Owners of one SUV model ask us for somewhere in the car to lock away a pistol, a phone or papers.
We want a console safe: a lockbox that drops into the centre console and opens at the top by a code.

1. Volume is 3,000 a year. It sells as a mid-priced accessory.
2. The console well is 202 mm wide and 224 mm long at its rim, 205 mm deep, and narrows evenly to 186 mm wide at the floor. The floor curves up into the front and rear ends at 40 mm radius. Upright corners have 5 mm radius.
3. The top must cover the rim and fit a trim frame 210 mm wide. At its corners the frame's edges lie 114 mm ahead of the well's centre and 116 mm behind it, bowed outward by 4 and 3 mm at the middle. Corner radii are 3 mm in front and 10 mm behind. The closed armrest is 235 mm above the well floor.
4. It bolts to four M6 threads in the floor, 15 mm deep, 116 mm apart across and 50 mm lengthwise, centred in the well. No drilling. The bolts must be out of reach while it is locked.
5. At least 6 litres inside, through a clear opening of at least 125 x 100 mm.
6. A four-digit code that the owner can change in the car. No key, no battery.
7. Once unlocked, the lid rises by itself to at least 80 degrees and stays there. Closing takes 20 N at most.
8. Locked, a 400 N upward pull on the lid at the lock, or a 4 N m twist on the lock, must bend nothing. A 600 N pull must not open it. No gap round the lid may exceed 2.5 mm.
9. The handhold takes a 50 N pull. The open lid takes a 50 N knock at its edge.
10. Cabin use from -30 to 80 °C. Spilt drinks must not jam it, and it must not rattle. The contents need not stay dry.
11. Mass is 6.5 kg at most.

**Design reasoning**

## What the brief loads
The hard case is 400 N up on the locked lid. The lock sits 101.5 mm ahead of the hinge pin, and its cam can bear as far as 133 mm ahead. The cam then carries 400 x 101.5 / 133 = 305 N and the hinge 95 N. A 4 N m twist with a wrong code must stop inside the lock. The 50 N knock acts on the open lid's edge, 130 mm from the pin.

## Choices that fix the layout

| Choice | Taken | Weighed | Why it loses |
|---|---|---|---|
| Box in a well with curved floor corners | 220 mm long, ends of the floor rising at 45° | Straight box on the 144 mm of flat floor | 203 x 185 x 135 mm inside is 5.1 litres; 6 are needed |
| Sheet | 2.5 mm steel | 1.5 mm | The 400 N pull puts 192 MPa in the lid; DC01 may yield at 140 |
| | | 3 mm | 0.27 m² of sheet gains 1.05 kg, about 6.8 kg in all |
| Hinge | Hidden pin 20 mm ahead of the lid's rear edge | Pin under the rear edge | The lid's top edge, 8.15 mm above the pin, swings back that far; the gap may be 2.5 mm |
| Wheels | Two rows of two | Four in a row | The axle grows 14 mm and the knob from 44.5 to about 54 mm; it nearly reaches the lid's front edge, 28.5 mm from the lock |

## A box that fills the well
The side walls lean in 2.2° with the well, and their lower corners have the floor's 40 mm radius. The floor pan lies flat for about 126 mm, then ramps up to the end walls. Floor, strike and hinge rail plug into the side walls by tongues, which locate them for welding.

The top plate leaves 1.5 mm to the trim. Its opening is 153.5 mm square round a 150 mm lid. Two jambs lie 0.8 mm below the lid's side edges, and the strike's upper flange lies under the front gap, so a blade finds metal there.

Four M6 x 16 bolts enter from inside through 12 x 8 mm slots and reach 11.9 mm into the threads. The locked lid covers their heads.

## A lid that lifts itself
Ahead of the pin the lid rises; behind it the 20 mm tail dips into the box. The tail clears the top plate by 0.7 mm. At 90° the lid lands on the back of the rail leaf.

Bare, the gap behind the lid would open to 13.6 mm and close again on a finger. A fixed steel strip, the finger guard, covers it. Up to where the open lid stands there are 20 - 8.15 = 11.85 mm of tail; the guard covers 11 and so stays 0.85 mm behind the open lid. While the lid moves, at most 4.8 mm opens at the guard's edge, too narrow for a finger. Acrylic foam tape, 2 mm thick, holds the guard to the top plate and 1.2 mm above the shut lid.

Two torsion springs of 1.5 mm wire sit on the pin. Each gives 206,000 x 1.5⁴ / (64 x 7.6 x 16.5) = 130 N mm per radian. Wound 125° with the lid shut, the pair gives 570 N mm against an estimated 450 of lid weight.

Studs welded under the lid and on the rail take the hinge, so no fastener shows with the lid shut. Leaf holes leave 0.5 mm each way for setting the gap. Two foam bumpers, squeezed 1.1 mm, hold the cam up against the strike.

## Turning four digits into one bolt
Each wheel has ten detent notches and drives a sleeve whose collar has one flat. A sprung sensing plate presses up on all four collars. Any wrong wheel holds it down, and its two dogs then tie the knob to the fixed barrel.

On the code the plate rises 3.9 - 1.6 = 2.3 mm. The dogs bite 2.0 mm, so they clear by 0.3. With one wheel a step off, the plate rises only 0.5 mm and 1.5 mm of bite remains. At 4 N m each dog carries 4,000 / (2 x 12) = 167 N, about 25 MPa on that bite.

The knob then turns 90° between stops and swings the cam off the strike. As the lid rises, the cam passes the strike by 2.9 mm.

To change the code, the owner dials the present one and pushes a pin into the knob's side. A slider moves the sleeves 1.9 mm out of the wheels, which then turn freely to new digits. With a wrong code the plate blocks the slider.

A lip round the plate's guide well turns spills aside. They leave through the dogs' slots and two drains.

## Following 305 N through the latch
- Lid, averaged across it at the lock hole: 95 N x 101.5 mm / 139 mm³ = 69 MPa.
- Spindle, if its drilled square takes the whole moment: 305 x 31.5 / 77 mm³ = 125 MPa, in zinc that yields near 220.
- Cam, with the full moment at its square hole: 305 x 27.4 / 66 mm³ = 127 MPa in S355. A 3 mm cam would reach 353, with yield at 355; this one is 5 mm.
- Strike web, with the flange loaded at its edge: 305 x 12.75 over a strip about 33 mm wide = 113 MPa. This is the closest to yield.

## Materials and processes at 3,000 a year
The large sheet pieces need no forming dies of their own, so they are cut and welded. The small lock pieces have shapes that repay a mould.

| Pieces | Material | Process | What it asks |
|---|---|---|---|
| Top plate, walls, jambs, lid, finger guard | DC01, 2.5 mm | Laser, tumble, powder coat | Gaps with room for the coat |
| Floor pan, strike, rail | DC01, 2.5 mm | Also press brake | One bend radius, 2.5 mm |
| Hinge leaves | DC01 | Laser, swage, curl, zinc plate | Eye radius above one thickness |
| Hinge pin | C10C | Head, then stake | Soft wire |
| Pull tab | S355, 1.5 mm | Laser, bend, chrome | Generous radii |
| Cam, stop washer | S355 | Laser, zinc plate | Sturdy webs |
| Knob, barrel, spindle | Zinc | Die cast; bores and threads machined | Draft, even walls |
| Sensing plate, sleeves | Zinc | Die cast, nickel plate | Draft |
| Wheels, slider | Acetal | Injection moulding; the wheels' digits laser-marked | No undercuts |
| Detent leaf, axles | Stainless 301 | Laser and bend; cut wire | Fingers formed with preload |
| Springs | Spring steel, stainless 304 | Coiling | Preload at both ends of travel |
| Mat, bumpers | Closed-cell foam | Die cutting | Wide webs |
| Guard tape | Acrylic foam, sticky on both sides | Cut from the roll | A plain strip |

Bought: M4 weld studs, screws, bolts, nuts and washers, including the M19 x 1 cam lock nut.

## Building it through its own opening
1. Weld the studs to rail and lid. Plug floor, strike and rail into the side walls, add the end walls and weld. Weld the jambs under the top plate and the plate on the box. Coat.
2. Load axles with slider, wheels, sleeves and springs into the upturned knob. Add sensing plate, detent leaf and plate spring, then screw on the spindle.
3. Clamp tab and barrel to the lid, insert the spindle, and fit stop washer, cam and screw.
4. Stick on the bumpers and lay in the mat. Pin the leaves and springs together and stake the pin. Fix the hinge to the rail; it stands open. Set the unlocked lid on it and fit the nuts from the front.
5. In the car, drop the bolts straight down through the open lid. Stick down the finger guard last: the lid's studs need the gap under it to enter the hinge. It comes loose with its tape on, and a 0.85 mm card held against the back of the open lid sets its place.

## Check against the brief

The model that follows still lacks the changes asked for below, the largest for room; they hold up the release.

| Need | Verdict |
|---|---|
| 1 Volume, price | Processes suit 3,000 a year; not costed, which must be done before release |
| 2, 3 Well, trim, armrest | Met: about 2 mm clear at the well's sides and ends, 0.7 mm at its upright corners, 1.5 mm in the trim; centred, the top laps the rim by at least 1 mm; wheel tops at 230 mm of 235 |
| 4 Bolts | Met: 116 x 50 mm apart, 11.9 of 15 mm deep, under the locked lid |
| 5 Room | Volume met: about 7.5 litres. The opening is 142 x 112 mm, but the lock on the raised lid overhangs it and leaves 89 mm of the 100 asked: missed, though items can be tilted in under the lock. The lid must reach 15 mm further back, and hinge, rail, jambs and finger guard with it, which gives 89 + 15 = 104 mm, or 102 if the lid stops 1° short. Still to be worked out are stronger springs for the heavier lid and the bolts' way in past it |
| 6 Code | Met: 10,000 codes. The wheels, drawn blank here, get their digits by laser |
| 7 Lid | Swings to 90°, where the springs still hold it with 570 - 260 x 1.57 = 160 N mm. The springs have little in hand on the way up, so the rise is to be tested, as is the closing force, estimated at 14 N |
| 8 Pull and twist | Twist met: 25 MPa in zinc that yields near 220. That 400 N bends nothing isn't shown: the lid's 69 MPa is an average, and the strike's 113 rests on an assumed strip. Their peaks, beside the barrel and over the cam, must be worked out against 140 MPa. At 600 N the strike web reaches 170 MPa and may bend, but it folds only near 1.5 x 140 = 210, so the cam should stay caught under it; as this rests on the same strip, a 600 N pull test must show it |
| 8 Gap | 1.75 mm if the fitter sets the lid with shims; unset, it could reach 1.75 + 1 + 0.4 = 3.15. Even a set lid slides 0.4 mm along the pin and turns a little in its eyes. The widest gap with the lid pushed aside is still to be worked out; above 2.5 mm, the hinge needs closer fits |
| 9 Handhold, knock | Met: 50 x 29.25 / 9 mm³ = 163 MPa in the tab, of 355; 50 x 163 / 144 mm³ = 57 MPa in the hinge rail and, over 124 mm³, 66 across its leaf's stud holes, of 140 |
| 10 Heat, spills, rattle | To be tested, the rattle after heat has set the foam bumpers. The spindle's sum must be redone with zinc's yield at 80 °C |
| 11 Mass | Met: 5.7 kg |

These weak spots stay open:
- The lock has no clutch. The dogs should yield near 45 N m, or 17 with one wheel a step off and a single dog bearing, so large pliers defeat it. Nothing stops a patient thief from feeling for the code. Whether that will do for a pistol is a question to the buyer, not yet answered.
- The tab bends at about 110 N, though the lid stays locked.
- The finger guard is left to whoever fits the safe, and a blade can prise it off its tape. Without it the lid still locks, but the gap behind it can pinch. It must go on at the works, after the lid, and be riveted too.
- A hard press on a wheel can bend its axle, which needs more thickness or a rest under the wheels.
- The cam rides in over the strike's bend and marks its coat.
- Sleeves and sensing plate are unhardened zinc; their wear needs a test.
- Barrel and spindle give the lathe only short rims to grip.

design.py (build123d, millimetres) builds the pieces and their assembly, and ends with product, the parts list, where each made piece names the folder of its shop programs. Its other words: bodies: what moves as one, the first standing still; joins: how the copies of a body hold; joints: a tree, each at 0 in the pose drawn; after: joints that move first; holds_by: the pair that keeps a setting, or hand, or load; stops: copies that meet at the end of a range; followers: pushed along until they touch; springs: their two ends; order: each copy with the way it comes from, and how far; show: about six seconds of the product at work; stands: false if it is held, hung or bolted down; mounted: what a wall, door or bench holds; hosted: borne by the machine named in part_of; bends: pressed aside as the other moves; part_of: the larger machine; carries: the load of its use; yearly: how many are made in a year; spec: the ratings, loads, sizes and flows of such a product. Part 1 of 2:

FILE: design.py
"""Console safe: a welded steel box, a sprung lid and a four-wheel combination cam lock."""
from math import cos, radians, sin, tan

from build123d import *

# Body: x and y from the middle of the opening
SHEET, BEND_R = 2.5, 2.5
BOLT, BOLT_WASHER = (6, 16, 10, 4), (6.4, 18, 1.6)
FLOOR = BOLT[1] - BOLT_WASHER[2] - SHEET  # the console's floor; the bolts reach this far into it
HEIGHT = 208
TOP = FLOOR + HEIGHT
WALL_TOP = TOP - SHEET
TOP_W, TOP_FRONT, TOP_REAR = 207, -104.5, 122.5
FRONT_BOW, REAR_BOW, FRONT_CORNER, REAR_CORNER = 4, 3, 2, 9
INSIDE_W, TAPER = 193, 2.2  # the side walls lean in toward the floor
END_WALL_H, FOOT_R = 165, 40
BOX_L, BOX_Y = 220, 8
TONGUE, TONGUE_REACH, TONGUE_PLAY = 12, 2, 0.3  # tongues in slots of the side walls locate floor, strike and rail
BOLT_X, BOLT_Y, BOLT_SLOT = 58, 25, (12, 8)  # over the console's M6 holes
PAN_RISE, MAT, MAT_CORNER = 42, (96, 124, 3), 6
JAMB, JAMB_CORNER, JAMB_X, JAMB_Y = (14, 110), 2, 78, -8
LID, LID_CORNER, LID_GAP, LID_PROUD = 150, 2.5, 1.75, 0.8
LID_TOP = TOP + LID_PROUD
LID_UNDER = LID_TOP - SHEET
BUMPER, BUMPER_CORNER, BUMPER_SQUEEZE, BUMPER_X, BUMPER_Y = (10, 6, 4), 1, 1.1, 55, -72
STRIKE_Y, STRIKE_H, STRIKE_TOP, STRIKE_LEDGE = -64, 22, 22, 14
STRIKE_Z = LID_UNDER - BUMPER[2] + BUMPER_SQUEEZE

# Hinge
LEAF_T, LEAF_NOTCH, LEAF_CORNER, CURL = 2.5, 6, 3, 290
LID_LEAF, RAIL_LEAF = (28, 15), (42, 33)  # edge and line of studs, from the pin
SWAGE, SWAGE_ANGLE = 0.5, 5  # sets the knuckles in from the leaf's back, so that the lid swings clear of them
PIN_D, PIN_HEAD_D, PIN_HEAD_H, PIN_PLAY, PIN_POINT = 5, 7.5, 1.5, 0.3, 0.8
EYE_R = (PIN_D + PIN_PLAY) / 2
LEAF_BACK = EYE_R + LEAF_T + SWAGE
KNUCKLE_PITCH, KNUCKLE_GAP, SPRING_GAP = 14, 0.4, 27.5
STUD_X = [k * (2 * KNUCKLE_PITCH + SPRING_GAP) for k in (-1, 0, 1)]  # one behind each pair of knuckles
KNUCKLE_X = [x - KNUCKLE_PITCH / 2 for x in STUD_X]
SPRING_X = [k * (KNUCKLE_PITCH + SPRING_GAP / 2) for k in (-1, 1)]
PIN_GRIP = 6 * KNUCKLE_PITCH + 2 * SPRING_GAP
HINGE_L = PIN_GRIP - KNUCKLE_GAP
LID_TAIL, TAIL_GAP, LID_SWING = 20, 2.5, 90
HINGE_Y, HINGE_Z = LID / 2 - LID_TAIL, LID_UNDER - LEAF_BACK
GUARD, GUARD_CORNER, GUARD_COVER, GUARD_TAPE = (156, 26), 3, 11, (150, 12, 2)  # covers the lid's tail to just behind the open lid
GUARD_Y = HINGE_Y + LID_TAIL - GUARD_COVER + GUARD[1] / 2
GUARD_TAPE_Y = GUARD_Y + (GUARD[1] - GUARD_TAPE[1] - 1) / 2
STUD_D, STUD_L, STUD_FOOT, STUD_HOLE, STUD_WASHER = 4, 12, (5.5, 0.8), 6.5, (4.3, 12, 1.6)
RAIL_Y, RAIL_TOP, RAIL_H, RAIL_W = HINGE_Y + LEAF_BACK, HINGE_Z - LID_TAIL - TAIL_GAP, 28, 22
WIRE, COIL_R, COIL_TURNS, COIL_PITCH = 1.5, 3.8, 16, 1.55
LEG_L, LEG_DIP, LEG_BEND_R, SPRING_WIND = 14, 38, 2.5, 125
COIL_ANGLE = 360 * COIL_TURNS + 90 + 2 * LEG_DIP
COIL_L = COIL_PITCH * COIL_ANGLE / 360
LEG_Z = LEAF_BACK - LEAF_T - WIRE / 2

# Lock: z from the lid's top; the axles lie along x of the knob
LOCK_Y, KNOB_ANGLE = -46.5, -40
KNOB_TURN, DRAFT, SHANK_DRAFT = 90, 2, 0.7
TAB_T, TAB_ROOT_W, TAB_TIP_W, TAB_REACH, TAB_H = 1.5, 26, 21, 53, 19
TAB_KNEE, TAB_SLOPE, TAB_RADII, TAB_CORNER, TAB_SCOOP = 24.5, 40, (3, 12), 2, 0.8
TAB_EYE = 34
BARREL_D, BARREL_FLATS, BARREL_PITCH, BARREL_CHAMFER, HOLE_PLAY = 19, 16, 1, 0.6, 0.4  # 19 x 16 double-D cam lock hole
FLANGE_D, FLANGE_TOP = 43.5, 5.5
FLANGE_FLOOR, HUB_R, RING_R, RIM_R, DRAIN_R, DRAIN_D = 3, 8, 14.4, 20.2, 18.5, 2
BORE, JOURNAL_D, END_PLAY = 12, 11.92, 0.2
NUT_AF, NUT_T, NUT_WASHER = 22, 4, (19.6, 31, 1.3)
CAM_T, CAM_W, CAM_REACH, CAM_GAP = 5, 24, 32, 0.1  # the coats fill the gap
SQUARE, SQUARE_R, SQUARE_PLAY = 8, 0.5, 0.2
CAM_TOP = STRIKE_Z - STRIKE_H - CAM_GAP - LID_TOP
STOP_T, STOP_R, STOP_NOTCH_R, LUG_H, LUG_ANGLES = 2.5, 8.7, 6.9, 2.2, (70, 110)
SHOULDER_Z = CAM_TOP + STOP_T
CAM_UNDER = CAM_TOP - CAM_T
BARREL_END, SPINDLE_END = SHOULDER_Z + END_PLAY, CAM_UNDER + 0.5  # the square ends inside the cam, so the screw clamps it
CAM_SCREW, CAM_PITCH, CAM_THREAD_L, CAM_DRILL_L = (5, 12, 8, 3.5), 0.8, 11.5, 14
CAM_WASHER, WAVE_WASHER = (5.3, 15, 1.2), (5.3, 10, 0.5)
KNOB_D, KNOB_TOP_D, KNOB_BOTTOM, KNOB_RIM, KNOB_TOP = 44.5, 37.5, 5.8, 6.8, 20
FLUTES, FLUTE_R, FLUTE_DEPTH, FLUTE_TOP = 72, 0.55, 0.4, 17
WINDOW, TICK, RESET_HOLE = (3, 9.4), (2, 0.6, 0.25), 2
CEILING, ROOM_R, SEAT_Z, RELIEF_GAP = 18.8, (19.2, 17.2), 8.6, 0.4
DISC_R, DISC_Z, DISC_T = 20, 5.7, 1.5
SCREW_R, SCREW_ANGLES, SCREW_HOLE, BOSS_D = 17.2, (60, 120, 240, 300), 2.9, 5.4
SCREWS = [Rot(0, 0, a) * Pos(SCREW_R, 0, 0) for a in SCREW_ANGLES]
KNOB_SCREW, SCREW_PITCH, SCREW_THREAD_L, SCREW_DRILL_L = (2.5, 8), 0.45, 6, 7
WHEEL_D, WHEEL_W, WHEEL_PITCH, DIGITS, NOTCH_R, NOTCH_DEPTH = 12.5, 2.6, 7, 10, 1.5, 0.35
STEP, NOTCH_REACH = 360 / DIGITS, WHEEL_D / 2 + NOTCH_R - NOTCH_DEPTH
DIMPLE, DIMPLE_R = (1.5, 0.2), 4.7  # sinks the wheel's gate below its side face
AXLE_Y, AXLE_Z = 7.5, 14.8
AXLE_D, AXLE_L, AXLE_PLAY, PLAY = 1.5, 28, 0.15, 0.2
WHEELS = [(x, y) for y in (-AXLE_Y, AXLE_Y) for x in (-WHEEL_PITCH / 2, WHEEL_PITCH / 2)]
CODE = [STEP * steps for steps in (3, -2, 4, -3)]  # how far each wheel stands from its code
CRADLE_X, CRADLE_L, CRADLE_W, CRADLE_Z = 12, 8, 4.5, 14.3
POST_X, POST_Y, POST_T, POST_TOP = 13, 9, 1.6, 13.8
COLLAR_R, COLLAR_W, FLAT, SLEEVE_D = 3.9, 2.1, 1.6, 3
KEY_W, KEY_R, KEY_L, KEY_PLAY, TOOTH_R, RESET = 0.8, 3.6, 1.6, 0.3, 2.8, 1.9
LEAD = (0.35, 0.25)  # lead-in of keys and teeth, along and across the axle
COLLAR_FACE = -WHEEL_W / 2 - 0.1
SLEEVES_X = -WHEEL_PITCH / 2 + COLLAR_FACE - COLLAR_W
SLIDER_X = SLEEVES_X + 2 * WHEEL_PITCH
SLIDER_T, SLIDER_BAR, SLIDER_EYE, SLIDER_STEM, SLIDER_TIP = 2, 2.4, 3.6, 2.4, 17.3
PLATE_T, PLATE_BAR, KEEL, EAR = 1.8, (3, 22), (2.2, 2.4), (2.2, 12)
DOG_X, DOG, DOG_SLOT, DOG_BITE, DOG_PLAY = 12, (4.8, 6), (5.8, 7), 2, 0.4
PLATE_TOP, LIFT = AXLE_Z - COLLAR_R, COLLAR_R - FLAT
EAR_X = WHEEL_PITCH - PLATE_BAR[0] / 2
TOE, TOE_Y, TOE_DROP = (1.3, 2.6), 4.8, 5.1
STEM_D, STEM_END, STEM_DRAFT, SPIGOT = 4.6, -6.5, 1.2, (2.3, 1.5)
WELL_D, WELL_Z, WELL_TOP, WELL_LIP_D = 4.7, -14.5, 8.1, 7
PLATE_SPRING, SLEEVE_SPRING = (0.35, 3.2), (0.3, 3)  # wire and outer diameter
DETENT_T, FINGER_W, FINGER_ROOT, DETENT_PRELOAD = 0.3, 2.6, 17.4, 0.7
DETENT_R = NOTCH_R - DETENT_T  # the crest fills a notch
DETENT_Z = SEAT_Z - DETENT_T
ON_BASE = (Align.CENTER, Align.CENTER, Align.MIN)


def polar(r, angle):
    return r * cos(radians(angle)), r * sin(radians(angle))


def half_width(z):
    """Half the room between the side walls."""
    return INSIDE_W / 2 - (WALL_TOP - z) * tan(radians(TAPER))


def knob_radius(z):
    return (KNOB_D + (KNOB_TOP_D - KNOB_D) * (z - KNOB_RIM) / (KNOB_TOP - KNOB_RIM)) / 2


# Middle lines of the folded pieces
MID = SHEET / 2
PAN_TIP = BOX_L / 2 - SHEET - MID * cos(radians(45))  # the ramps meet the end walls
PAN_LINE = [(BOX_Y + y, FLOOR + MID + z) for y, z in ((-PAN_TIP, PAN_RISE), (PAN_RISE - PAN_TIP, 0), (PAN_TIP - PAN_RISE, 0), (PAN_TIP, PAN_RISE))]
STRIKE_LINE = [(STRIKE_Y - y, STRIKE_Z - z) for y, z in ((STRIKE_TOP, MID), (MID, MID), (MID, STRIKE_H - MID), (STRIKE_LEDGE, STRIKE_H - MID))]
RAIL_LINE = [(RAIL_Y + y, RAIL_TOP - z) for y, z in ((MID, 0), (MID, RAIL_H - MID), (RAIL_W, RAIL_H - MID))]
PAN_LEG, STRIKE_LEG, RAIL_LEG = 1, 1, 0  # the legs that carry the tongues
TAB_LINE = [(-TAB_EYE / 2, TAB_T / 2), (TAB_KNEE, TAB_T / 2),
            (TAB_KNEE + (TAB_H - TAB_T) / tan(radians(TAB_SLOPE)), TAB_H - TAB_T / 2), (TAB_REACH, TAB_H - TAB_T / 2)]
CREST = Vector(AXLE_Y, AXLE_Z + DETENT_PRELOAD) + Vector(polar(NOTCH_REACH, -90 - STEP / 2))
APEX = CREST + Vector(0, (DETENT_R + DETENT_T / 2) / cos(radians(45)))
FINGER_Z = DETENT_Z + DETENT_T / 2
FINGER_LINE = [(FINGER_ROOT, FINGER_Z), (APEX.X + APEX.Y - FINGER_Z, FINGER_Z), (APEX.X, APEX.Y), (APEX.X - 1.5, APEX.Y - 1.5)]


def folded(line, thickness, radii):
    """Section of a sheet along its middle line, with these inside bend radii."""
    with BuildSketch() as section:
        with BuildLine():
            FilletPolyline(*line, radius=[r + thickness / 2 for r in radii])
        trace(line_width=thickness)
    return section.sketch


def double_d(play):
    with BuildSketch() as hole:
        Circle((BARREL_D + play) / 2)
        Rectangle(BARREL_FLATS + play, 2 * BARREL_D, mode=Mode.INTERSECT)
    return hole.sketch


def sector(inner, outer, start, end):
    with BuildSketch() as arc:
        Circle(outer)
        Circle(inner, mode=Mode.SUBTRACT)
        Polygon((0, 0), *[polar(2 * outer, a) for a in (start, (start + end) / 2, end)], align=None, mode=Mode.INTERSECT)
    return arc.sketch


def make_top_plate():
    with BuildPart() as plate:
        with BuildSketch() as outline:
            with BuildLine():
                front = ThreePointArc((-TOP_W / 2, TOP_FRONT), (0, TOP_FRONT - FRONT_BOW), (TOP_W / 2, TOP_FRONT))
                rear = ThreePointArc((TOP_W / 2, TOP_REAR), (0, TOP_REAR + REAR_BOW), (-TOP_W / 2, TOP_REAR))
                Line(front @ 1, rear @ 0)
                Line(rear @ 1, front @ 0)
            make_face()
            fillet(outline.vertices().sort_by(Axis.Y)[:2], FRONT_CORNER)
            fillet(outline.vertices().sort_by(Axis.Y)[-2:], REAR_CORNER)
            RectangleRounded(LID + 2 * LID_GAP, LID + 2 * LID_GAP, LID_CORNER + LID_GAP, mode=Mode.SUBTRACT)
        extrude(amount=SHEET)
    return plate.part


def make_end_wall():
    """Front wall and rear wall."""
    with BuildPart() as wall:
        with BuildSketch():
            Trapezoid(INSIDE_W, END_WALL_H, 90 - TAPER, rotation=180, align=ON_BASE[1:])
        extrude(amount=SHEET)
    return wall.part


def tongue(line, leg):
    """Its place in the middle of a leg of a folded section."""
    start, end = Vector(line[leg]), Vector(line[leg + 1])
    return Location((start + end) / 2, Vector(1, 0).get_signed_angle(end - start, Vector(0, 0, 1)))


def make_side_wall():
    """The same blank left and right; its rounded corners are the feet."""
    with BuildPart() as wall:
        with BuildSketch() as outline:
            with Locations((BOX_Y, 0)):
                Rectangle(BOX_L, WALL_TOP - FLOOR, align=(Align.CENTER, Align.MAX))
            fillet(outline.vertices().group_by(Axis.Y)[0], FOOT_R)
            with Locations((0, -WALL_TOP)), Locations(tongue(PAN_LINE, PAN_LEG), tongue(STRIKE_LINE, STRIKE_LEG), tongue(RAIL_LINE, RAIL_LEG)):
                Rectangle(TONGUE + TONGUE_PLAY, SHEET + TONGUE_PLAY, mode=Mode.SUBTRACT)
        extrude(amount=SHEET)
    return wall.part


def between_walls(line, leg):
    """A folded section from side wall to side wall, with a tongue at each end."""
    with BuildPart() as beam:
        with BuildSketch(Plane.YZ):
            add(folded(line, SHEET, [BEND_R] * (len(line) - 2)))
        extrude(amount=INSIDE_W / 2, both=True)
        with BuildSketch(Plane.XZ):
            Polygon(*[(side * half_width(z), z) for side, z in ((-1, 0), (1, 0), (1, TOP), (-1, TOP))], align=None)
        extrude(amount=BOX_L, both=True, mode=Mode.INTERSECT)
        with BuildSketch(Plane.YZ), Locations(tongue(line, leg)):
            Rectangle(TONGUE, SHEET)
        extrude(amount=half_width(tongue(line, leg).position.Y) + TONGUE_REACH, both=True)
    return beam.part


def bolt_slots():
    with BuildSketch() as slots:
        with GridLocations(2 * BOLT_X, 2 * BOLT_Y, 2, 2):
            SlotOverall(*BOLT_SLOT, rotation=90)
    return slots.sketch


def make_floor_pan():
    """Welded to all four walls; its ramps clear the corners of the console's floor."""
    with BuildPart() as pan:
        add(between_walls(PAN_LINE, PAN_LEG))
        with BuildSketch(Plane((0, BOX_Y, FLOOR))):
            add(bolt_slots())
        extrude(amount=SHEET, mode=Mode.SUBTRACT)
    return pan.part


def make_strike():
    """A channel: its upper flange carries the bumpers, and the cam rides in under the bend of its lower one."""
    return between_walls(STRIKE_LINE, STRIKE_LEG)


def make_hinge_rail():
    return between_walls(RAIL_LINE, RAIL_LEG)


def make_jamb():
    """Backs the gap beside the lid, so that no blade gets under its edge."""
    with BuildPart() as jamb:
        with BuildSketch():
            RectangleRounded(*JAMB, JAMB_CORNER)
        extrude(amount=SHEET)
    return jamb.part


def make_lid():
    with BuildPart() as lid:
        with BuildSketch():
            RectangleRounded(LID, LID, LID_CORNER)
            with Locations((0, LOCK_Y)):
                add(double_d(HOLE_PLAY), mode=Mode.SUBTRACT)
        extrude(amount=SHEET)
    return lid.part


def make_finger_guard():
    """Keeps fingers out of the gap behind the lid."""
    with BuildPart() as guard:
        with BuildSketch():
            RectangleRounded(*GUARD, GUARD_CORNER)
        extrude(amount=SHEET)
    return guard.part


def make_guard_tape():
    """Holds the guard to the top plate, clear of the shut lid."""
    with BuildPart() as tape:
        Box(*GUARD_TAPE, align=ON_BASE)
    return tape.part


def make_mat():
    with BuildPart() as mat:
        with BuildSketch():
            RectangleRounded(*MAT[:2], MAT_CORNER)
        extrude(amount=MAT[2])
    return mat.part


def leaf_outline(width, studs, reach):
    """The flat of the leaf, with fingers that reach so far past the pin."""
    with BuildSketch() as plan:
        with Locations((0, -width)):
            Rectangle(HINGE_L, width - LEAF_NOTCH, align=ON_BASE[1:])
        fillet(plan.vertices().group_by(Axis.Y)[0], LEAF_CORNER)
        with Locations(*[(x, -LEAF_NOTCH) for x in KNUCKLE_X]):
            Rectangle(KNUCKLE_PITCH - KNUCKLE_GAP, LEAF_NOTCH + reach, align=ON_BASE[1:])
        with Locations(*[(x, -studs) for x in STUD_X]):
            Circle(STUD_HOLE / 2, mode=Mode.SUBTRACT)
    return plan.sketch


def leaf_line(width):
    """Middle line of a leaf, from its edge over the swage to the start of the curl."""
    z, curl = LEAF_BACK - LEAF_T / 2, Vector(polar(EYE_R + LEAF_T / 2, 90 - SWAGE_ANGLE))
    return [(-width, z), (curl.X - (z - curl.Y) / tan(radians(SWAGE_ANGLE)), z), (curl.X, curl.Y)]


def hinge_leaf(width, studs):
    """The pin lies along x. The two leaves, end for end, leave two gaps for the springs."""
    with BuildPart() as leaf:
        with BuildSketch(Plane.YZ):
            Circle(EYE_R + LEAF_T)
            Circle(EYE_R, mode=Mode.SUBTRACT)
            add(sector(1, 2 * LEAF_BACK, 90, 450 - CURL), rotation=-SWAGE_ANGLE, mode=Mode.SUBTRACT)
            add(folded(leaf_line(width), LEAF_T, [BEND_R]))
        extrude(amount=HINGE_L / 2, both=True)
        extrude(leaf_outline(width, studs, LEAF_BACK), amount=2 * LEAF_BACK, both=True, mode=Mode.INTERSECT)
    return leaf.part


def make_lid_leaf():
    return hinge_leaf(*LID_LEAF)


def make_rail_leaf():
    """Stands above the rail, so that the open lid's tail lands on its back."""
    return hinge_leaf(*RAIL_LEAF)


def make_hinge_pin():
    """Headed at one end; the other head is staked after fitting."""
    with BuildPart() as pin:
        Cylinder(PIN_D / 2, PIN_GRIP)
        with Locations(*[(0, 0, end * (PIN_GRIP + PIN_HEAD_H) / 2) for end in (-1, 1)]):
            Cylinder(PIN_HEAD_D / 2, PIN_HEAD_H)
    return pin.part


def leg_line():
    """A spring leg, from the coil to its tip on the leaf."""
    root = Vector(polar(COIL_R, 90 + LEG_DIP))
    return [root, Vector(root.X - (root.Y - LEG_Z) / tan(radians(LEG_DIP)), LEG_Z), Vector(-LEG_L, LEG_Z)]


def make_lid_spring():
    """Torsion spring about x, as it sits with the lid shut."""
    with BuildPart() as leg:
        with BuildLine():
            path = FilletPolyline(*[(COIL_L / 2, p.X, p.Y) for p in leg_line()], radius=LEG_BEND_R)
        with BuildSketch(Plane(path @ 0, z_dir=path % 0)):
            Circle(WIRE / 2)
        sweep()
    with BuildPart() as spring:
        with BuildSketch(Plane.YZ):
            Circle(COIL_R + WIRE / 2)
            Circle(COIL_R - WIRE / 2, mode=Mode.SUBTRACT)
        extrude(amount=(COIL_L + WIRE) / 2, both=True)
        add([leg.part, leg.part.rotate(Axis((0, 0, 0), (0, 1, 1)), 180)])
    return spring.part


def tab_outline(reach):
    with BuildSketch() as plan:
        with BuildLine():
            edge = Polyline((-TAB_TIP_W / 2, reach), (-TAB_ROOT_W / 2, 0), (TAB_ROOT_W / 2, 0), (TAB_TIP_W / 2, reach))
            SagittaArc(edge @ 0, edge @ 1, -TAB_SCOOP)
        make_face()
        fillet(plan.vertices().sort_by(Axis.Y)[-2:], TAB_CORNER)
        Circle(TAB_EYE / 2)
        add(double_d(HOLE_PLAY), mode=Mode.SUBTRACT)
    return plan.sketch


def make_pull_tab():
    with BuildPart() as tab:
        with BuildSketch(Plane.YZ):
            add(folded(TAB_LINE, TAB_T, TAB_RADII))
        extrude(amount=TAB_EYE, both=True)
        extrude(tab_outline(TAB_REACH), amount=TAB_H, dir=(0, 0, 1), mode=Mode.INTERSECT)
    return tab.part

def make_barrel():
    """Fixed in the lid. The dogs drop into notches of its ring, locked or open; two lugs on its end stop the turn."""
    with BuildPart() as barrel:
        with Locations((0, 0, BARREL_END)):  # M19 x 1
            Cylinder(BARREL_D / 2, TAB_T - BARREL_END, align=ON_BASE)
        chamfer(barrel.edges().sort_by(Axis.Z)[0], BARREL_CHAMFER)
        add(barrel_flats(), mode=Mode.INTERSECT)
        with BuildSketch(Plane.XZ) as flange:
            with Locations((0, TAB_T)):
                Trapezoid(FLANGE_D, FLANGE_TOP - TAB_T, 90 - DRAFT, align=ON_BASE[1:])
                Trapezoid(2 * HUB_R, DISC_Z - TAB_T, 90 - 2 * DRAFT, align=ON_BASE[1:])
            with Locations(((RING_R + RIM_R) / 2, FLANGE_TOP)):  # the knob's screw heads run in this groove
                Trapezoid(RIM_R - RING_R, FLANGE_TOP - FLANGE_FLOOR, 90 - 2 * DRAFT, rotation=180, align=ON_BASE[1:], mode=Mode.SUBTRACT)
            fillet(flange.vertices().group_by(Axis.Y)[1], 0.4)
            split(bisect_by=Plane.YZ)
        revolve()
        with BuildSketch(Plane.XY.offset(FLANGE_TOP)):
            with PolarLocations(DOG_X + DOG_PLAY, 360 // KNOB_TURN, KNOB_ANGLE):
                Rectangle(DOG[0] + 4 * DOG_PLAY, DOG[1] + 2 * DOG_PLAY)
        extrude(amount=FLANGE_FLOOR - FLANGE_TOP, taper=DRAFT, mode=Mode.SUBTRACT)
        with BuildSketch(Plane.XY.offset(FLANGE_FLOOR)):  # drains
            with PolarLocations(DRAIN_R, 2):
                Circle(DRAIN_D / 2)
        extrude(amount=TAB_T - FLANGE_FLOOR, taper=3 * DRAFT, mode=Mode.SUBTRACT)
        with BuildSketch(Plane.XY.offset(BARREL_END)):
            with PolarLocations(0, 2):
                add(sector(STOP_NOTCH_R + 0.3, STOP_R, *LUG_ANGLES))
        extrude(amount=-LUG_H, taper=DRAFT)
        Hole(BORE / 2)
    return barrel.part


def barrel_flats():
    """What lies between the two cast flats of the thread."""
    with BuildPart() as slab:
        with BuildSketch(Plane.XY.offset(TAB_T)):
            Rectangle(BARREL_FLATS, 2 * BARREL_D)
        extrude(amount=BARREL_END - TAB_T, taper=SHANK_DRAFT)
    return slab.part


def mechanism_room():
    """What the disc's rim and the detent's ring leave free: a cross for the posts and the fingers."""
    with BuildSketch() as cross:
        RectangleRounded(2 * POST_X + 2 * POST_T + 0.4, 2 * POST_Y + 1.2, 0.4)
        RectangleRounded(WHEEL_PITCH + FINGER_W + 2, 2 * FINGER_ROOT, 0.4)
    return cross.sketch


def make_spindle(tapped=True):
    """The knob's back cover, with the shaft that drives the cam. Its posts trap the axles; its well guides the sensing plate."""
    with BuildPart() as spindle:
        with BuildSketch(Plane.XY.offset(DISC_Z)):
            Circle(DISC_R)
        extrude(amount=DETENT_Z - DISC_Z, taper=DRAFT)
        with BuildSketch(Plane.XY.offset(DETENT_Z)):
            add(mechanism_room())
        extrude(amount=DISC_Z + DISC_T - DETENT_Z, taper=3 * DRAFT, mode=Mode.SUBTRACT)
        with BuildSketch(Plane.XY.offset(DISC_Z + DISC_T)):
            with GridLocations(2 * POST_X, 0, 2, 1):
                Rectangle(POST_T, 2 * POST_Y)
        extrude(amount=POST_TOP - DISC_Z - DISC_T, taper=DRAFT / 2)
        with BuildSketch(Plane.XY.offset(POST_TOP)):  # slots for the dogs, which bear at their narrow foot, next to the barrel
            with GridLocations(2 * DOG_X, 0, 2, 1):
                Rectangle(*DOG_SLOT)
        extrude(amount=DISC_Z - POST_TOP, taper=1.5 * DRAFT, mode=Mode.SUBTRACT)
        with BuildSketch(Plane.XY.offset(DETENT_Z)):
            with Locations(*SCREWS):
                Circle(SCREW_HOLE / 2 + 0.1)
        extrude(amount=DISC_Z - DETENT_Z, taper=1.5 * DRAFT, mode=Mode.SUBTRACT)
        with Locations((0, 0, SHOULDER_Z)):
            Cylinder(JOURNAL_D / 2, DISC_Z - SHOULDER_Z, align=ON_BASE)
        with BuildSketch(Plane.XY.offset(SHOULDER_Z)):
            RectangleRounded(SQUARE, SQUARE, SQUARE_R, rotation=-KNOB_ANGLE)
        extrude(amount=SPINDLE_END - SHOULDER_Z, taper=0.75 * DRAFT)
        with BuildSketch(Plane.XY.offset(DISC_Z + DISC_T)):  # a lip keeps spills out of the well; they leave by the dogs' slots
            Circle(WELL_LIP_D / 2)
        extrude(amount=WELL_TOP - DISC_Z - DISC_T, taper=3 * DRAFT)
        with BuildSketch(Plane.XY.offset(WELL_TOP)):
            Circle(WELL_D / 2)
        extrude(amount=WELL_Z - WELL_TOP, taper=STEM_DRAFT, mode=Mode.SUBTRACT)
        if tapped:
            with Locations((0, 0, SPINDLE_END)):
                Cylinder(CAM_SCREW[0] / 2, CAM_THREAD_L, align=ON_BASE, mode=Mode.SUBTRACT)
                Cylinder((CAM_SCREW[0] - CAM_PITCH) / 2, CAM_DRILL_L, align=ON_BASE, mode=Mode.SUBTRACT)
    return spindle.part


def make_knob(tapped=True):
    with BuildPart() as room:
        with BuildSketch(Plane.XZ) as inside:
            Polygon((0, SEAT_Z), (ROOM_R[0], SEAT_Z), (ROOM_R[1], CEILING), (0, CEILING), align=None)
            fillet(inside.vertices().group_by(Axis.Y)[-1].sort_by(Axis.X)[-1], 0.6)
        revolve()
        with BuildSketch(Plane.XY.offset(CRADLE_Z)):  # cradles of the axles, and the slider's stop
            with GridLocations(2 * CRADLE_X + CRADLE_L + PLAY, 2 * AXLE_Y, 2, 2):
                Rectangle(CRADLE_L, CRADLE_W)
            with Locations((CRADLE_X - SLIDER_T - RESET - PLAY / 2, 0)):
                Rectangle(POST_T, CRADLE_W, align=(Align.MAX, Align.CENTER))
        extrude(amount=CEILING - CRADLE_Z, taper=-DRAFT, mode=Mode.SUBTRACT)
        with BuildSketch(Plane.XY.offset(SEAT_Z)):  # screw bosses
            with Locations(*SCREWS), Locations((BOSS_D / 2, 0)):
                SlotCenterToCenter(BOSS_D, BOSS_D)
        extrude(amount=CEILING - SEAT_Z, taper=-DRAFT, mode=Mode.SUBTRACT)
        with BuildSketch(Plane.XY.offset(SEAT_Z)):
            Circle(DISC_R + PLAY / 2)
        extrude(amount=KNOB_BOTTOM - SEAT_Z, taper=-2 * DRAFT)
        with BuildSketch(Plane.XY.offset(CRADLE_Z)):
            with GridLocations(0, 2 * AXLE_Y, 1, 2):
                Rectangle(AXLE_L + 2 * PLAY, AXLE_D + PLAY)
        extrude(amount=AXLE_Z + AXLE_D / 2 - CRADLE_Z, taper=DRAFT)
        with Locations((0, -AXLE_Y, AXLE_Z), (0, AXLE_Y, AXLE_Z)):  # troughs over the collars
            Cylinder(COLLAR_R + 0.3, 2 * (RESET + DOG_PLAY - SLEEVES_X), rotation=(0, 90, 0))
    with BuildPart() as flute:
        for z, depth in ((KNOB_RIM + 0.3, FLUTE_DEPTH), (FLUTE_TOP - 2, FLUTE_DEPTH), (FLUTE_TOP, -0.05)):
            with BuildSketch(Plane.XY.offset(z)):
                with Locations((knob_radius(z) + FLUTE_R - depth, 0)):
                    Circle(FLUTE_R)
        loft(ruled=True)
    with BuildPart() as knob:
        with BuildSketch(Plane.XZ) as profile:
            Polygon((0, KNOB_BOTTOM), (KNOB_D / 2 + 0.05, KNOB_BOTTOM), (KNOB_D / 2, KNOB_RIM), (KNOB_TOP_D / 2, KNOB_TOP), (0, KNOB_TOP), align=None)
            fillet(profile.vertices().group_by(Axis.Y)[-1].sort_by(Axis.X)[-1], 0.5)
        revolve()
        add(room.part, mode=Mode.SUBTRACT)
        with PolarLocations(0, FLUTES, 180 / FLUTES):
            add(flute.part, mode=Mode.SUBTRACT)
        with Locations(*[(x, y, AXLE_Z) for x, y in WHEELS]):
            Cylinder(WHEEL_D / 2 + RELIEF_GAP, WINDOW[0], rotation=(0, 90, 0), mode=Mode.SUBTRACT)
            Box(*WINDOW, WHEEL_D, align=ON_BASE, mode=Mode.SUBTRACT)
        with BuildSketch(Plane.XY.offset(KNOB_TOP)):  # index ticks
            with Locations(*[(x - WHEEL_PITCH / 2, y) for x, y in WHEELS]):
                Rectangle(*TICK[:2])
        extrude(amount=-TICK[2], taper=15, mode=Mode.SUBTRACT)
        add(reset_hole(), mode=Mode.SUBTRACT)
        if tapped:
            with Locations((0, 0, SEAT_Z)), Locations(*SCREWS):
                Cylinder(KNOB_SCREW[0] / 2, SCREW_THREAD_L, align=ON_BASE, mode=Mode.SUBTRACT)
                Cylinder((KNOB_SCREW[0] - SCREW_PITCH) / 2, SCREW_DRILL_L, align=ON_BASE, mode=Mode.SUBTRACT)
    return knob.part


def reset_hole(length=6):
    with BuildPart() as hole:
        with Locations((SLIDER_TIP, 0, AXLE_Z)):
            Cone(RESET_HOLE / 2, RESET_HOLE / 2 + length * tan(radians(DRAFT)), length, rotation=(0, 90, 0), align=ON_BASE)
    return hole.part


def make_wheel():
    """Ten notches in the rim for the detent, and ten flared slots inside for the sleeve's keys."""
    face = Plane.XY.offset(-WHEEL_W / 2)
    with BuildPart() as slot:
        for z, spread in ((0, LEAD[1]), (LEAD[0], 0), (KEY_L, -0.02)):
            with BuildSketch(face.offset(z)):
                Rectangle(2 * (KEY_R + PLAY + spread), KEY_W + KEY_PLAY + 2 * spread)
        loft(ruled=True)
    with BuildPart() as wheel:
        with BuildSketch(face.offset(WHEEL_W)):
            Circle(WHEEL_D / 2)
            with PolarLocations(NOTCH_REACH, DIGITS, STEP / 2):
                Circle(NOTCH_R, mode=Mode.SUBTRACT)
        extrude(amount=-WHEEL_W, taper=DRAFT / 4)
        with BuildSketch(face):
            Circle(TOOTH_R)
        extrude(amount=KEY_L, taper=DRAFT / 2, mode=Mode.SUBTRACT)
        with PolarLocations(0, DIGITS // 2, STEP / 2, 180):
            add(slot.part, mode=Mode.SUBTRACT)
        with Locations((-DIMPLE_R, 0, WHEEL_W / 2)):
            Hole(DIMPLE[0] / 2, DIMPLE[1])
        Hole((SLEEVE_D + PLAY) / 2)
    return wheel.part


def make_sleeve():
    """Its origin is the middle of its wheel. The flat of its collar faces +x; its two keys are pointed."""
    face = Plane.XY.offset(COLLAR_FACE)
    with BuildPart() as sleeve:
        for z, spread in ((0, 0.02), (KEY_L - LEAD[0], 0), (KEY_L, -LEAD[1])):
            with BuildSketch(face.offset(z)):
                Rectangle(KEY_W + 2 * spread, 2 * (KEY_R + spread))
        loft(ruled=True)
        with BuildSketch(face.offset(-COLLAR_W)):
            Circle(COLLAR_R)
            with Locations((FLAT, 0)):
                Rectangle(COLLAR_R, 2 * COLLAR_R, align=(Align.MIN, Align.CENTER), mode=Mode.SUBTRACT)
        extrude(amount=COLLAR_W, taper=DRAFT / 2)
        with BuildSketch(face):
            Circle(SLEEVE_D / 2)
        extrude(amount=WHEEL_PITCH - COLLAR_W, taper=DRAFT / 4)
        Hole((AXLE_D + AXLE_PLAY) / 2)
    return sleeve.part


def make_reset_slider():
    """Rides on both axles, which lie along its z; a pin through the knob's side hole pushes its stem.
    Its toes butt against the sensing plate's ears until the right code has lifted them."""
    with BuildPart() as slider:
        with BuildSketch(Plane.XY.offset(CRADLE_X)):
            with GridLocations(0, 2 * AXLE_Y, 1, 2):
                Circle(SLIDER_EYE / 2)
        extrude(amount=SLIDER_X - CRADLE_X, taper=0.5)
        with BuildSketch(Plane.XY.offset(CRADLE_X)):
            Rectangle(SLIDER_BAR, 2 * AXLE_Y)
            with GridLocations(0, 2 * TOE_Y, 1, 2):
                Rectangle(TOE_DROP, TOE[1], align=(Align.MIN, Align.CENTER))
        extrude(amount=-SLIDER_T, taper=0.5)
        with BuildSketch(Plane.XY.offset(CRADLE_X)):
            with Locations((TOE_DROP, -TOE_Y), (TOE_DROP, TOE_Y)):
                Rectangle(*TOE, align=(Align.MAX, Align.CENTER))
        extrude(amount=EAR_X + EAR[0] + PLAY - CRADLE_X, taper=0.5)
        with BuildSketch(Plane.XY.offset(CRADLE_X)):
            Circle(SLIDER_STEM / 2)
        extrude(amount=SLIDER_TIP - CRADLE_X, taper=0.5)
        with GridLocations(0, 2 * AXLE_Y, 1, 2):
            Hole((AXLE_D + PLAY) / 2, SLIDER_TIP)
    return slider.part


def make_sensing_plate():
    """A bar under each pair of collars, a keel between the wheels, a dog at each end, and a greased stem that keeps it level."""
    face = Plane.XY.offset(PLATE_TOP)
    with BuildPart() as plate:
        with BuildSketch(face):
            with Locations((0, 0), (-WHEEL_PITCH, 0)):
                Rectangle(*PLATE_BAR)
            with Locations((EAR_X, 0)):
                Rectangle(*EAR, align=(Align.MIN, Align.CENTER))
            with GridLocations(DOG_X + EAR_X, 0, 2, 1):
                Rectangle(DOG_X - EAR_X, DOG[1])
        extrude(amount=-PLATE_T, taper=DRAFT)
        with BuildSketch(face):
            Rectangle(2 * DOG_X, KEEL[0])
        extrude(amount=-KEEL[1], taper=DRAFT)
        with BuildSketch(face):
            with GridLocations(2 * DOG_X, 0, 2, 1):
                Rectangle(*DOG)
        extrude(amount=FLANGE_TOP - DOG_BITE - PLATE_TOP, taper=DRAFT)
        with BuildSketch(face):
            Circle(STEM_D / 2)
        extrude(amount=STEM_END - PLATE_TOP, taper=STEM_DRAFT)
        with BuildSketch(Plane.XY.offset(STEM_END)):  # holds the spring
            Circle(SPIGOT[0] / 2)
        extrude(amount=-SPIGOT[1], taper=3 * DRAFT)
    return plate.part


def detent_ring():
    with BuildSketch() as ring:
        Circle(DISC_R - PLAY)
        add(mechanism_room(), mode=Mode.SUBTRACT)
        with Locations(*SCREWS):
            Circle(SCREW_HOLE / 2, mode=Mode.SUBTRACT)
    return ring.sketch


def make_detent_leaf():
    """A ring with a finger for each wheel; drawn free, so the crests reach into the wheels by their preload."""
    with BuildPart() as leaf:
        with BuildSketch(Plane.YZ.offset(-WHEEL_PITCH / 2), Plane.YZ.offset(WHEEL_PITCH / 2)):
            add(folded(FINGER_LINE, DETENT_T, [DETENT_R] * 2))
        extrude(amount=FINGER_W / 2, both=True)
        mirror(about=Plane.XZ)
        with BuildSketch(Plane.XY.offset(DETENT_Z)):
            add(detent_ring())
        extrude(amount=DETENT_T)
    return leaf.part


def make_axle():
    with BuildPart() as axle:
        Cylinder(AXLE_D / 2, AXLE_L)
    return axle.part


def make_stop_washer():
    with BuildPart() as washer:
        with BuildSketch():
            Circle(STOP_R)
            with PolarLocations(0, 2):
                add(sector(STOP_NOTCH_R, STOP_R + 1, LUG_ANGLES[0], LUG_ANGLES[1] + KNOB_TURN), mode=Mode.SUBTRACT)
            RectangleRounded(SQUARE + SQUARE_PLAY, SQUARE + SQUARE_PLAY, SQUARE_R, mode=Mode.SUBTRACT)
        extrude(amount=STOP_T)
    return washer.part


def make_cam():
    with BuildPart() as cam:
        with BuildSketch():
            with Locations((0, (CAM_W / 2 - CAM_REACH) / 2)):
                SlotOverall(CAM_REACH + CAM_W / 2, CAM_W, rotation=90)
            RectangleRounded(SQUARE + SQUARE_PLAY, SQUARE + SQUARE_PLAY, SQUARE_R, mode=Mode.SUBTRACT)
        extrude(amount=CAM_T)
    return cam.part


def make_ring(bore, outer, height):
    """Washers, and coil springs at their fitted length."""
    with BuildPart() as ring:
        Cylinder(outer / 2, height, align=ON_BASE)
        Hole(bore / 2)
    return ring.part


def make_plate_spring():
    wire, outer = PLATE_SPRING
    return make_ring(outer - 2 * wire, outer, STEM_END - WELL_Z)


def make_sleeve_spring():
    wire, outer = SLEEVE_SPRING
    return make_ring(outer - 2 * wire, outer, CRADLE_X + SLEEVES_X)


def make_pan_screw(d, length, head_d, head_h):
    with BuildPart() as screw:
        Cylinder(head_d / 2, head_h, align=ON_BASE)
        fillet(screw.edges().sort_by(Axis.Z)[-1], 0.4 * d)
        with Locations((0, 0, head_h)):
            Box(1.1 * d, 0.2 * d, d, mode=Mode.SUBTRACT)
            Box(0.2 * d, 1.1 * d, d, mode=Mode.SUBTRACT)
        with Locations((0, 0, -length)):
            Cylinder(d / 2, length, align=ON_BASE)
    return screw.part


def make_nut(d, flats, height, collar=0):
    with BuildPart() as nut:
        with BuildSketch():
            RegularPolygon(flats / 2, 6, major_radius=False)
        extrude(amount=height)
        if collar:
            Cylinder(flats / 2 - 0.2, height + collar, align=ON_BASE)
        Hole(d / 2)
    return nut.part


def make_bolt(d, length, flats, head_h):
    with BuildPart() as bolt:
        with BuildSketch():
            RegularPolygon(flats / 2, 6, major_radius=False)
        extrude(amount=head_h)
        with BuildSketch():
            Circle(d / 2)
        extrude(amount=-length)
    return bolt.part


def make_stud():
    with BuildPart() as stud:
        Cylinder(STUD_D / 2, STUD_L, align=ON_BASE)
        Cylinder(STUD_FOOT[0] / 2, STUD_FOOT[1], align=ON_BASE)
    return stud.part


def make_bumper():
    with BuildPart() as bumper:
        with BuildSketch():
            RectangleRounded(*BUMPER[:2], BUMPER_CORNER)
        extrude(amount=BUMPER[2])
    return bumper.part


DOWN, ALONG_X = Rot(180, 0, 0), Rot(0, 90, 0)
HINGE = Pos(0, HINGE_Y, HINGE_Z)
LEAVES = [HINGE, HINGE * Rot(-90, 0, 180)]
STUDS = [leaf * Pos(x, -studs, LEAF_BACK) * DOWN for leaf, (_, studs) in zip(LEAVES, (LID_LEAF, RAIL_LEAF)) for x in STUD_X]
BOX = Pos(0, BOX_Y, 0)
TWICE = [BOX, BOX * Rot(0, 0, 180)]
SIDES = [Pos(side * INSIDE_W / 2, 0, WALL_TOP) * Rot(0, side * TAPER, 0) * Pos(side * MID - MID, 0, 0) * Plane.YZ.location for side in (1, -1)]
BOLTS = [BOX * Pos(x, y, FLOOR + SHEET) for y in (-BOLT_Y, BOLT_Y) for x in (-BOLT_X, BOLT_X)]
LOCK = Pos(0, LOCK_Y, LID_TOP)
KNOB = LOCK * Rot(0, 0, KNOB_ANGLE)

if __name__ == "__main__":
    end_wall, side_wall, jamb = make_end_wall(), make_side_wall(), make_jamb()
    lid_spring, stud = make_lid_spring(), make_stud()
    wheel, sleeve, axle, sleeve_spring = make_wheel(), make_sleeve(), make_axle(), make_sleeve_spring()
    hinge_nut, knob_screw, bumper = make_nut(STUD_D, 7, 3.2, 1.8), make_pan_screw(*KNOB_SCREW, 5, 2.1), make_bumper()
    bolt, bolt_washer, stud_washer = make_bolt(*BOLT), make_ring(*BOLT_WASHER), make_ring(*STUD_WASHER)

    assembly = Compound(children=[
        *[place * Pos(0, SHEET - BOX_L / 2, WALL_TOP) * Rot(90, 0, 0) * end_wall for place in TWICE],  # End wall
        *[place * side_wall for place in SIDES],  # Side wall
        Pos(0, 0, WALL_TOP) * make_top_plate(),  # Top plate-1
        *[Pos(x, JAMB_Y, WALL_TOP - SHEET) * jamb for x in (-JAMB_X, JAMB_X)],  # Jamb
        make_strike(),  # Strike-1
        make_hinge_rail(),  # Hinge rail-1
        Pos(0, 0, LID_UNDER) * make_lid(),  # Lid-1
        LEAVES[0] * make_lid_leaf(),  # Lid leaf-1
        LEAVES[1] * make_rail_leaf(),  # Rail leaf-1
        HINGE * ALONG_X * make_hinge_pin(),  # Hinge pin-1
        *[HINGE * Pos(x, 0, 0) * lid_spring for x in SPRING_X],  # Lid spring
        *[place * stud for place in STUDS],  # Weld stud
        *[place * Pos(0, 0, LEAF_T) * stud_washer for place in STUDS],  # Hinge washer
        *[place * Pos(0, 0, LEAF_T + STUD_WASHER[2]) * hinge_nut for place in STUDS],  # Hinge nut
        *[Pos(x, BUMPER_Y, STRIKE_Z) * bumper for x in (-BUMPER_X, BUMPER_X)],  # Bumper
        Pos(0, GUARD_Y, TOP + GUARD_TAPE[2]) * make_finger_guard(),  # Finger guard-1
        Pos(0, GUARD_TAPE_Y, TOP) * make_guard_tape(),  # Guard tape-1
        LOCK * make_pull_tab(),  # Pull tab-1
        LOCK * make_barrel(),  # Barrel-1

        LOCK * Pos(0, 0, -SHEET) * DOWN * make_ring(*NUT_WASHER),  # Barrel washer-1
        LOCK * Pos(0, 0, -SHEET - NUT_WASHER[2]) * DOWN * make_nut(BARREL_D, NUT_AF, NUT_T),  # Barrel nut-1
        KNOB * make_knob(),  # Knob-1
        KNOB * make_spindle(),  # Spindle-1
        KNOB * make_detent_leaf(),  # Detent leaf-1
        KNOB * make_sensing_plate(),  # Sensing plate-1
        KNOB * Pos(0, 0, WELL_Z) * make_plate_spring(),  # Plate spring-1
        KNOB * Pos(0, 0, AXLE_Z) * ALONG_X * make_reset_slider(),  # Reset slider-1
        *[KNOB * Pos(0, y, AXLE_Z) * ALONG_X * axle for y in (-AXLE_Y, AXLE_Y)],  # Axle
        *[KNOB * Pos(-CRADLE_X, y, AXLE_Z) * ALONG_X * sleeve_spring for y in (-AXLE_Y, AXLE_Y)],  # Sleeve spring
        *[KNOB * Pos(x, y, AXLE_Z) * ALONG_X * wheel for x, y in WHEELS],  # Wheel
        *[KNOB * Pos(x, y, AXLE_Z) * ALONG_X * Rot(0, 0, -a) * sleeve for (x, y), a in zip(WHEELS, CODE)],  # Sleeve
        *[KNOB * place * Pos(0, 0, DISC_Z) * DOWN * knob_screw for place in SCREWS],  # Knob screw
        LOCK * Pos(0, 0, CAM_TOP) * make_stop_washer(),  # Stop washer-1
        LOCK * Pos(0, 0, CAM_UNDER) * make_cam(),  # Cam-1
        LOCK * Pos(0, 0, CAM_UNDER) * DOWN * make_ring(*CAM_WASHER),  # Cam washer-1
        LOCK * Pos(0, 0, CAM_UNDER - CAM_WASHER[2]) * DOWN * make_ring(*WAVE_WASHER),  # Lock washer-1
        LOCK * Pos(0, 0, CAM_UNDER - CAM_WASHER[2] - WAVE_WASHER[2]) * DOWN * make_bolt(*CAM_SCREW),  # Cam screw-1
        *[place * bolt_washer for place in BOLTS],  # Bolt washer
        *[place * Pos(0, 0, BOLT_WASHER[2]) * bolt for place in BOLTS],  # Mounting bolt
        make_floor_pan(),  # Floor pan-1
        BOX * Pos(0, 0, FLOOR + SHEET) * make_mat(),  # Mat-1
    ])


def copies(name, *numbers):
    return [f"{name}-{n}" for n in numbers]


def in_knob(x, y, z):
    return list((KNOB * Pos(x, y, z)).position)


def made(name, material, finish, **more):
    return {name: {"folder": name.lower().replace(" ", "_"), "material": material, "finish": finish, **more}}


def hardware(name, **more):
    return {"bought": name, "material": "mild steel S235", "finish": "zinc steel", **more}


STEEL, S355, POWDER = "steel DC01", "structural steel S355", "#232324 paint"  # textured powder coat
FOUR, ON_LID, ON_RAIL = (1, 2, 3, 4), (1, 2, 3), (4, 5, 6)
UP, BELOW, AHEAD, LEFT = [0, 0, 1], [0, 0, -1], [0, -1, 0], [-1, 0, 0]
AXLE_WAY = [*polar(1, KNOB_ANGLE), 0]
AXLE_BACK = [-v for v in AXLE_WAY]
DIALLED = {f"wheel {n}": a for n, a in zip(FOUR, CODE)}

product = {
    "name": "Console safe with combination lock",
    "yearly": 3000,
    "pieces": {
        **made("End wall", STEEL, POWDER), **made("Side wall", STEEL, POWDER), **made("Top plate", STEEL, POWDER), **made("Floor pan", STEEL, POWDER),
        **made("Strike", STEEL, POWDER), **made("Hinge rail", STEEL, POWDER), **made("Jamb", STEEL, POWDER), **made("Lid", STEEL, POWDER),
        **made("Lid leaf", STEEL, "zinc steel"), **made("Rail leaf", STEEL, "zinc steel"),
        **made("Hinge pin", "cold-heading steel C10C", "zinc steel", set=True),
        **made("Lid spring", "spring steel", "steel"),
        **made("Pull tab", S355, "chrome"),
        **made("Barrel", "zinc", "#141414 paint"), **made("Knob", "zinc", "#141414 paint"), **made("Spindle", "zinc", "nickel"),
        **made("Detent leaf", "stainless spring steel 301", "stainless steel", flexible=True),
        **made("Sensing plate", "zinc", "nickel"), **made("Stop washer", S355, "zinc steel"), **made("Cam", S355, "zinc steel"),
        **made("Plate spring", "stainless steel 304", "stainless steel"), **made("Sleeve spring", "stainless steel 304", "stainless steel"),  # hard-drawn wire
        **made("Axle", "stainless spring steel 301", "stainless steel"),
        **made("Wheel", "acetal (POM)", "black plastic"), **made("Sleeve", "zinc", "nickel"),
        **made("Reset slider", "acetal (POM)", "black plastic"),
        **made("Mat", "foam", "black foam"), **made("Bumper", "foam", "black foam"),  # closed-cell EPDM
        **made("Finger guard", STEEL, POWDER), **made("Guard tape", "foam", "black foam"),  # double-sided acrylic foam
        "Weld stud": hardware("weld stud ISO 13918 PT M4 x 12", finish="copper",
                              threads=[{"male": True, "d": STUD_D, "pitch": 0.7, "from": [0, 0, 1.5], "to": [0, 0, STUD_L]}]),
        "Hinge washer": hardware("thick washer DIN 7349 4.3"), "Hinge nut": {"bought": "ISO10511 M4"},
        "Barrel nut": hardware("cam lock nut M19 x 1",
                               threads=[{"male": False, "d": BARREL_D, "pitch": BARREL_PITCH, "from": [0, 0, 0], "to": [0, 0, NUT_T]}]),
        "Barrel washer": hardware("internal-tooth lock washer 3/4 inch", material="spring steel"),
        "Knob screw": {"bought": "ISO7045 M2.5x8"},  # with a thread-locking patch
        "Cam screw": {"bought": "ISO4017 M5x12"},  # class 8.8 with a thread-locking patch
        "Cam washer": hardware("large washer DIN 9021 5.3"), "Lock washer": {"bought": "DIN137 M5"},
        "Mounting bolt": {"bought": "ISO4017 M6x16", "hosted": True},  # with a thread-locking patch
        "Bolt washer": hardware("large washer DIN 9021 6.4"),
    },
    "bodies": {
        "box": ["Top plate-1"],
        "lid": ["Lid-1", "Lid leaf-1", *copies("Weld stud", *ON_LID), *copies("Hinge washer", *ON_LID), *copies("Hinge nut", *ON_LID),
                "Pull tab-1", "Barrel-1", "Barrel washer-1", "Barrel nut-1"],
        "knob": ["Knob-1", "Spindle-1", "Detent leaf-1", "Plate spring-1", *copies("Axle", 1, 2), *copies("Sleeve spring", 1, 2),
                 *copies("Knob screw", *FOUR), "Stop washer-1", "Cam-1", "Cam washer-1", "Lock washer-1", "Cam screw-1"],
        "plate": ["Sensing plate-1"],
        "slider": ["Reset slider-1"],
        **{f"wheel {n}": [f"Wheel-{n}"] for n in FOUR},
        **{f"sleeve {n}": [f"Sleeve-{n}"] for n in FOUR},
    },
    "joins": [  # MIG stitch welds, plug welds on the tongues; the studs are stud welded
        *[[piece, side, "weld"] for side in copies("Side wall", 1, 2)
          for piece in ("Floor pan-1", "Strike-1", "Hinge rail-1", "End wall-1", "End wall-2", "Top plate-1")],
        *[[piece, end, "weld"] for end in copies("End wall", 1, 2) for piece in ("Floor pan-1", "Top plate-1")],
        *[[jamb, "Top plate-1", "weld"] for jamb in copies("Jamb", 1, 2)],
        *[[f"Weld stud-{n}", "Lid-1", "weld"] for n in ON_LID], *[[f"Weld stud-{n}", "Hinge rail-1", "weld"] for n in ON_RAIL],
        ["Hinge pin-1", "Rail leaf-1", "stake"],  # captive between its heads and free to turn in both leaves
        *[[f"Bumper-{n}", "Strike-1", "glue"] for n in (1, 2)],  # self-adhesive
        ["Guard tape-1", "Top plate-1", "glue"], ["Finger guard-1", "Guard tape-1", "glue"],
        ["Mat-1", "Floor pan-1", "rests"],
    ],
    "joints": [
        {"name": "lid", "type": "hinge", "on": "box", "moves": "lid", "at": [0, HINGE_Y, HINGE_Z], "axis": [-1, 0, 0],
         "range": [0, LID_SWING], "after": {**DIALLED, "knob": KNOB_TURN}},
        {"name": "knob", "type": "hinge", "on": "lid", "moves": "knob", "at": in_knob(0, 0, 0), "axis": BELOW,
         "range": [0, KNOB_TURN], "after": DIALLED},
        {"name": "plate", "type": "slide", "on": "knob", "moves": "plate", "at": in_knob(0, 0, PLATE_TOP), "axis": UP, "range": [0, LIFT]},
        {"name": "reset", "type": "slide", "on": "knob", "moves": "slider", "at": in_knob(CRADLE_X, 0, AXLE_Z), "axis": AXLE_BACK,
         "range": [0, RESET], "after": DIALLED},
        *[{"name": f"wheel {n}", "type": "hinge", "on": "knob", "moves": f"wheel {n}", "at": in_knob(x, y, AXLE_Z), "axis": AXLE_WAY,
           "holds_by": ["Detent leaf-1", f"Wheel-{n}"]} for n, (x, y) in zip(FOUR, WHEELS)],
        *[{"name": f"sleeve {n}", "type": "slide", "on": f"wheel {n}", "moves": f"sleeve {n}", "at": in_knob(x, y, AXLE_Z), "axis": AXLE_BACK,
           "range": [0, RESET]} for n, (x, y) in zip(FOUR, WHEELS)],
    ],
    "stops": [
        {"joint": "lid", "at": 0, "between": ["Lid-1", "Bumper-1"]},  # where the cam holds it against foam and springs
        {"joint": "lid", "at": LID_SWING, "between": ["Lid-1", "Rail leaf-1"]},
        *[{"joint": "knob", "at": a, "between": ["Stop washer-1", "Barrel-1"]} for a in (0, KNOB_TURN)],
        *[{"joint": "reset", "at": s, "between": ["Reset slider-1", "Knob-1"]} for s in (0, RESET)],
    ],
    "followers": [
        {"joint": "plate", "between": ["Sensing plate-1", *copies("Sleeve", *FOUR)], "toward": 1},
        *[{"joint": f"sleeve {n}", "between": [f"Sleeve-{n}", "Reset slider-1"], "toward": -1} for n in (2, 4)],
        *[{"joint": f"sleeve {n}", "between": [f"Sleeve-{n}", f"Sleeve-{n + 1}"], "toward": -1} for n in (1, 3)],
    ],
    "bends": [["Detent leaf-1", f"Wheel-{n}"] for n in FOUR],
    "springs": [
        *[{"copy": f"Lid spring-{n}", "from": ["box", [x - COIL_L / 2, HINGE_Y + LEG_Z, HINGE_Z - LEG_L]],
           "to": ["lid", [x + COIL_L / 2, HINGE_Y - LEG_L, HINGE_Z + LEG_Z]]} for n, x in zip((1, 2), SPRING_X)],
        {"copy": "Plate spring-1", "from": ["knob", in_knob(0, 0, WELL_Z)], "to": ["plate", in_knob(0, 0, STEM_END)]},
        *[{"copy": f"Sleeve spring-{n}", "from": ["knob", in_knob(-CRADLE_X, y, AXLE_Z)],
           "to": [f"sleeve {2 * n - 1}", in_knob(SLEEVES_X, y, AXLE_Z)]} for n, y in ((1, -AXLE_Y), (2, AXLE_Y))],
    ],
    "order": [
        {"put": ["Side wall-1"]},
        {"group": "rail", "steps": [{"put": ["Hinge rail-1"]}, {"put": copies("Weld stud", *ON_RAIL), "from": AHEAD, "travel": 20}]},
        *[{"put": [piece], "from": LEFT, "travel": 20} for piece in ("Floor pan-1", "Strike-1", "@rail", "Side wall-2")],
        {"put": ["End wall-1"], "from": AHEAD, "travel": 30},
        {"put": ["End wall-2"], "from": [0, 1, 0], "travel": 30},
        {"group": "top", "steps": [{"put": ["Top plate-1"]}, {"put": copies("Jamb", 1, 2), "from": BELOW, "travel": 20}]},
        {"put": ["@top"], "from": UP, "travel": 30},
        {"put": copies("Bumper", 1, 2), "from": UP, "travel": 20},
        {"put": ["Mat-1"], "path": [[0, 0, 60], [0, -20, 0], [0, 0, 180]]},
        {"group": "wheels", "steps": [
            {"put": ["Reset slider-1"]},
            {"put": copies("Axle", 1, 2), "from": AXLE_WAY, "travel": 40},
            *[{"put": copies(piece, *numbers), "from": AXLE_BACK, "travel": 30}
              for numbers in ((2, 4), (1, 3)) for piece in ("Wheel", "Sleeve")],
            {"put": copies("Sleeve spring", 1, 2), "from": AXLE_BACK, "travel": 15}]},
        {"group": "knob", "steps": [
            {"put": ["Knob-1"]},
            *[{"put": [piece], "from": BELOW, "travel": 30} for piece in ("@wheels", "Sensing plate-1", "Detent leaf-1", "Plate spring-1", "Spindle-1")],
            {"put": copies("Knob screw", *FOUR), "from": BELOW, "travel": 45}]},
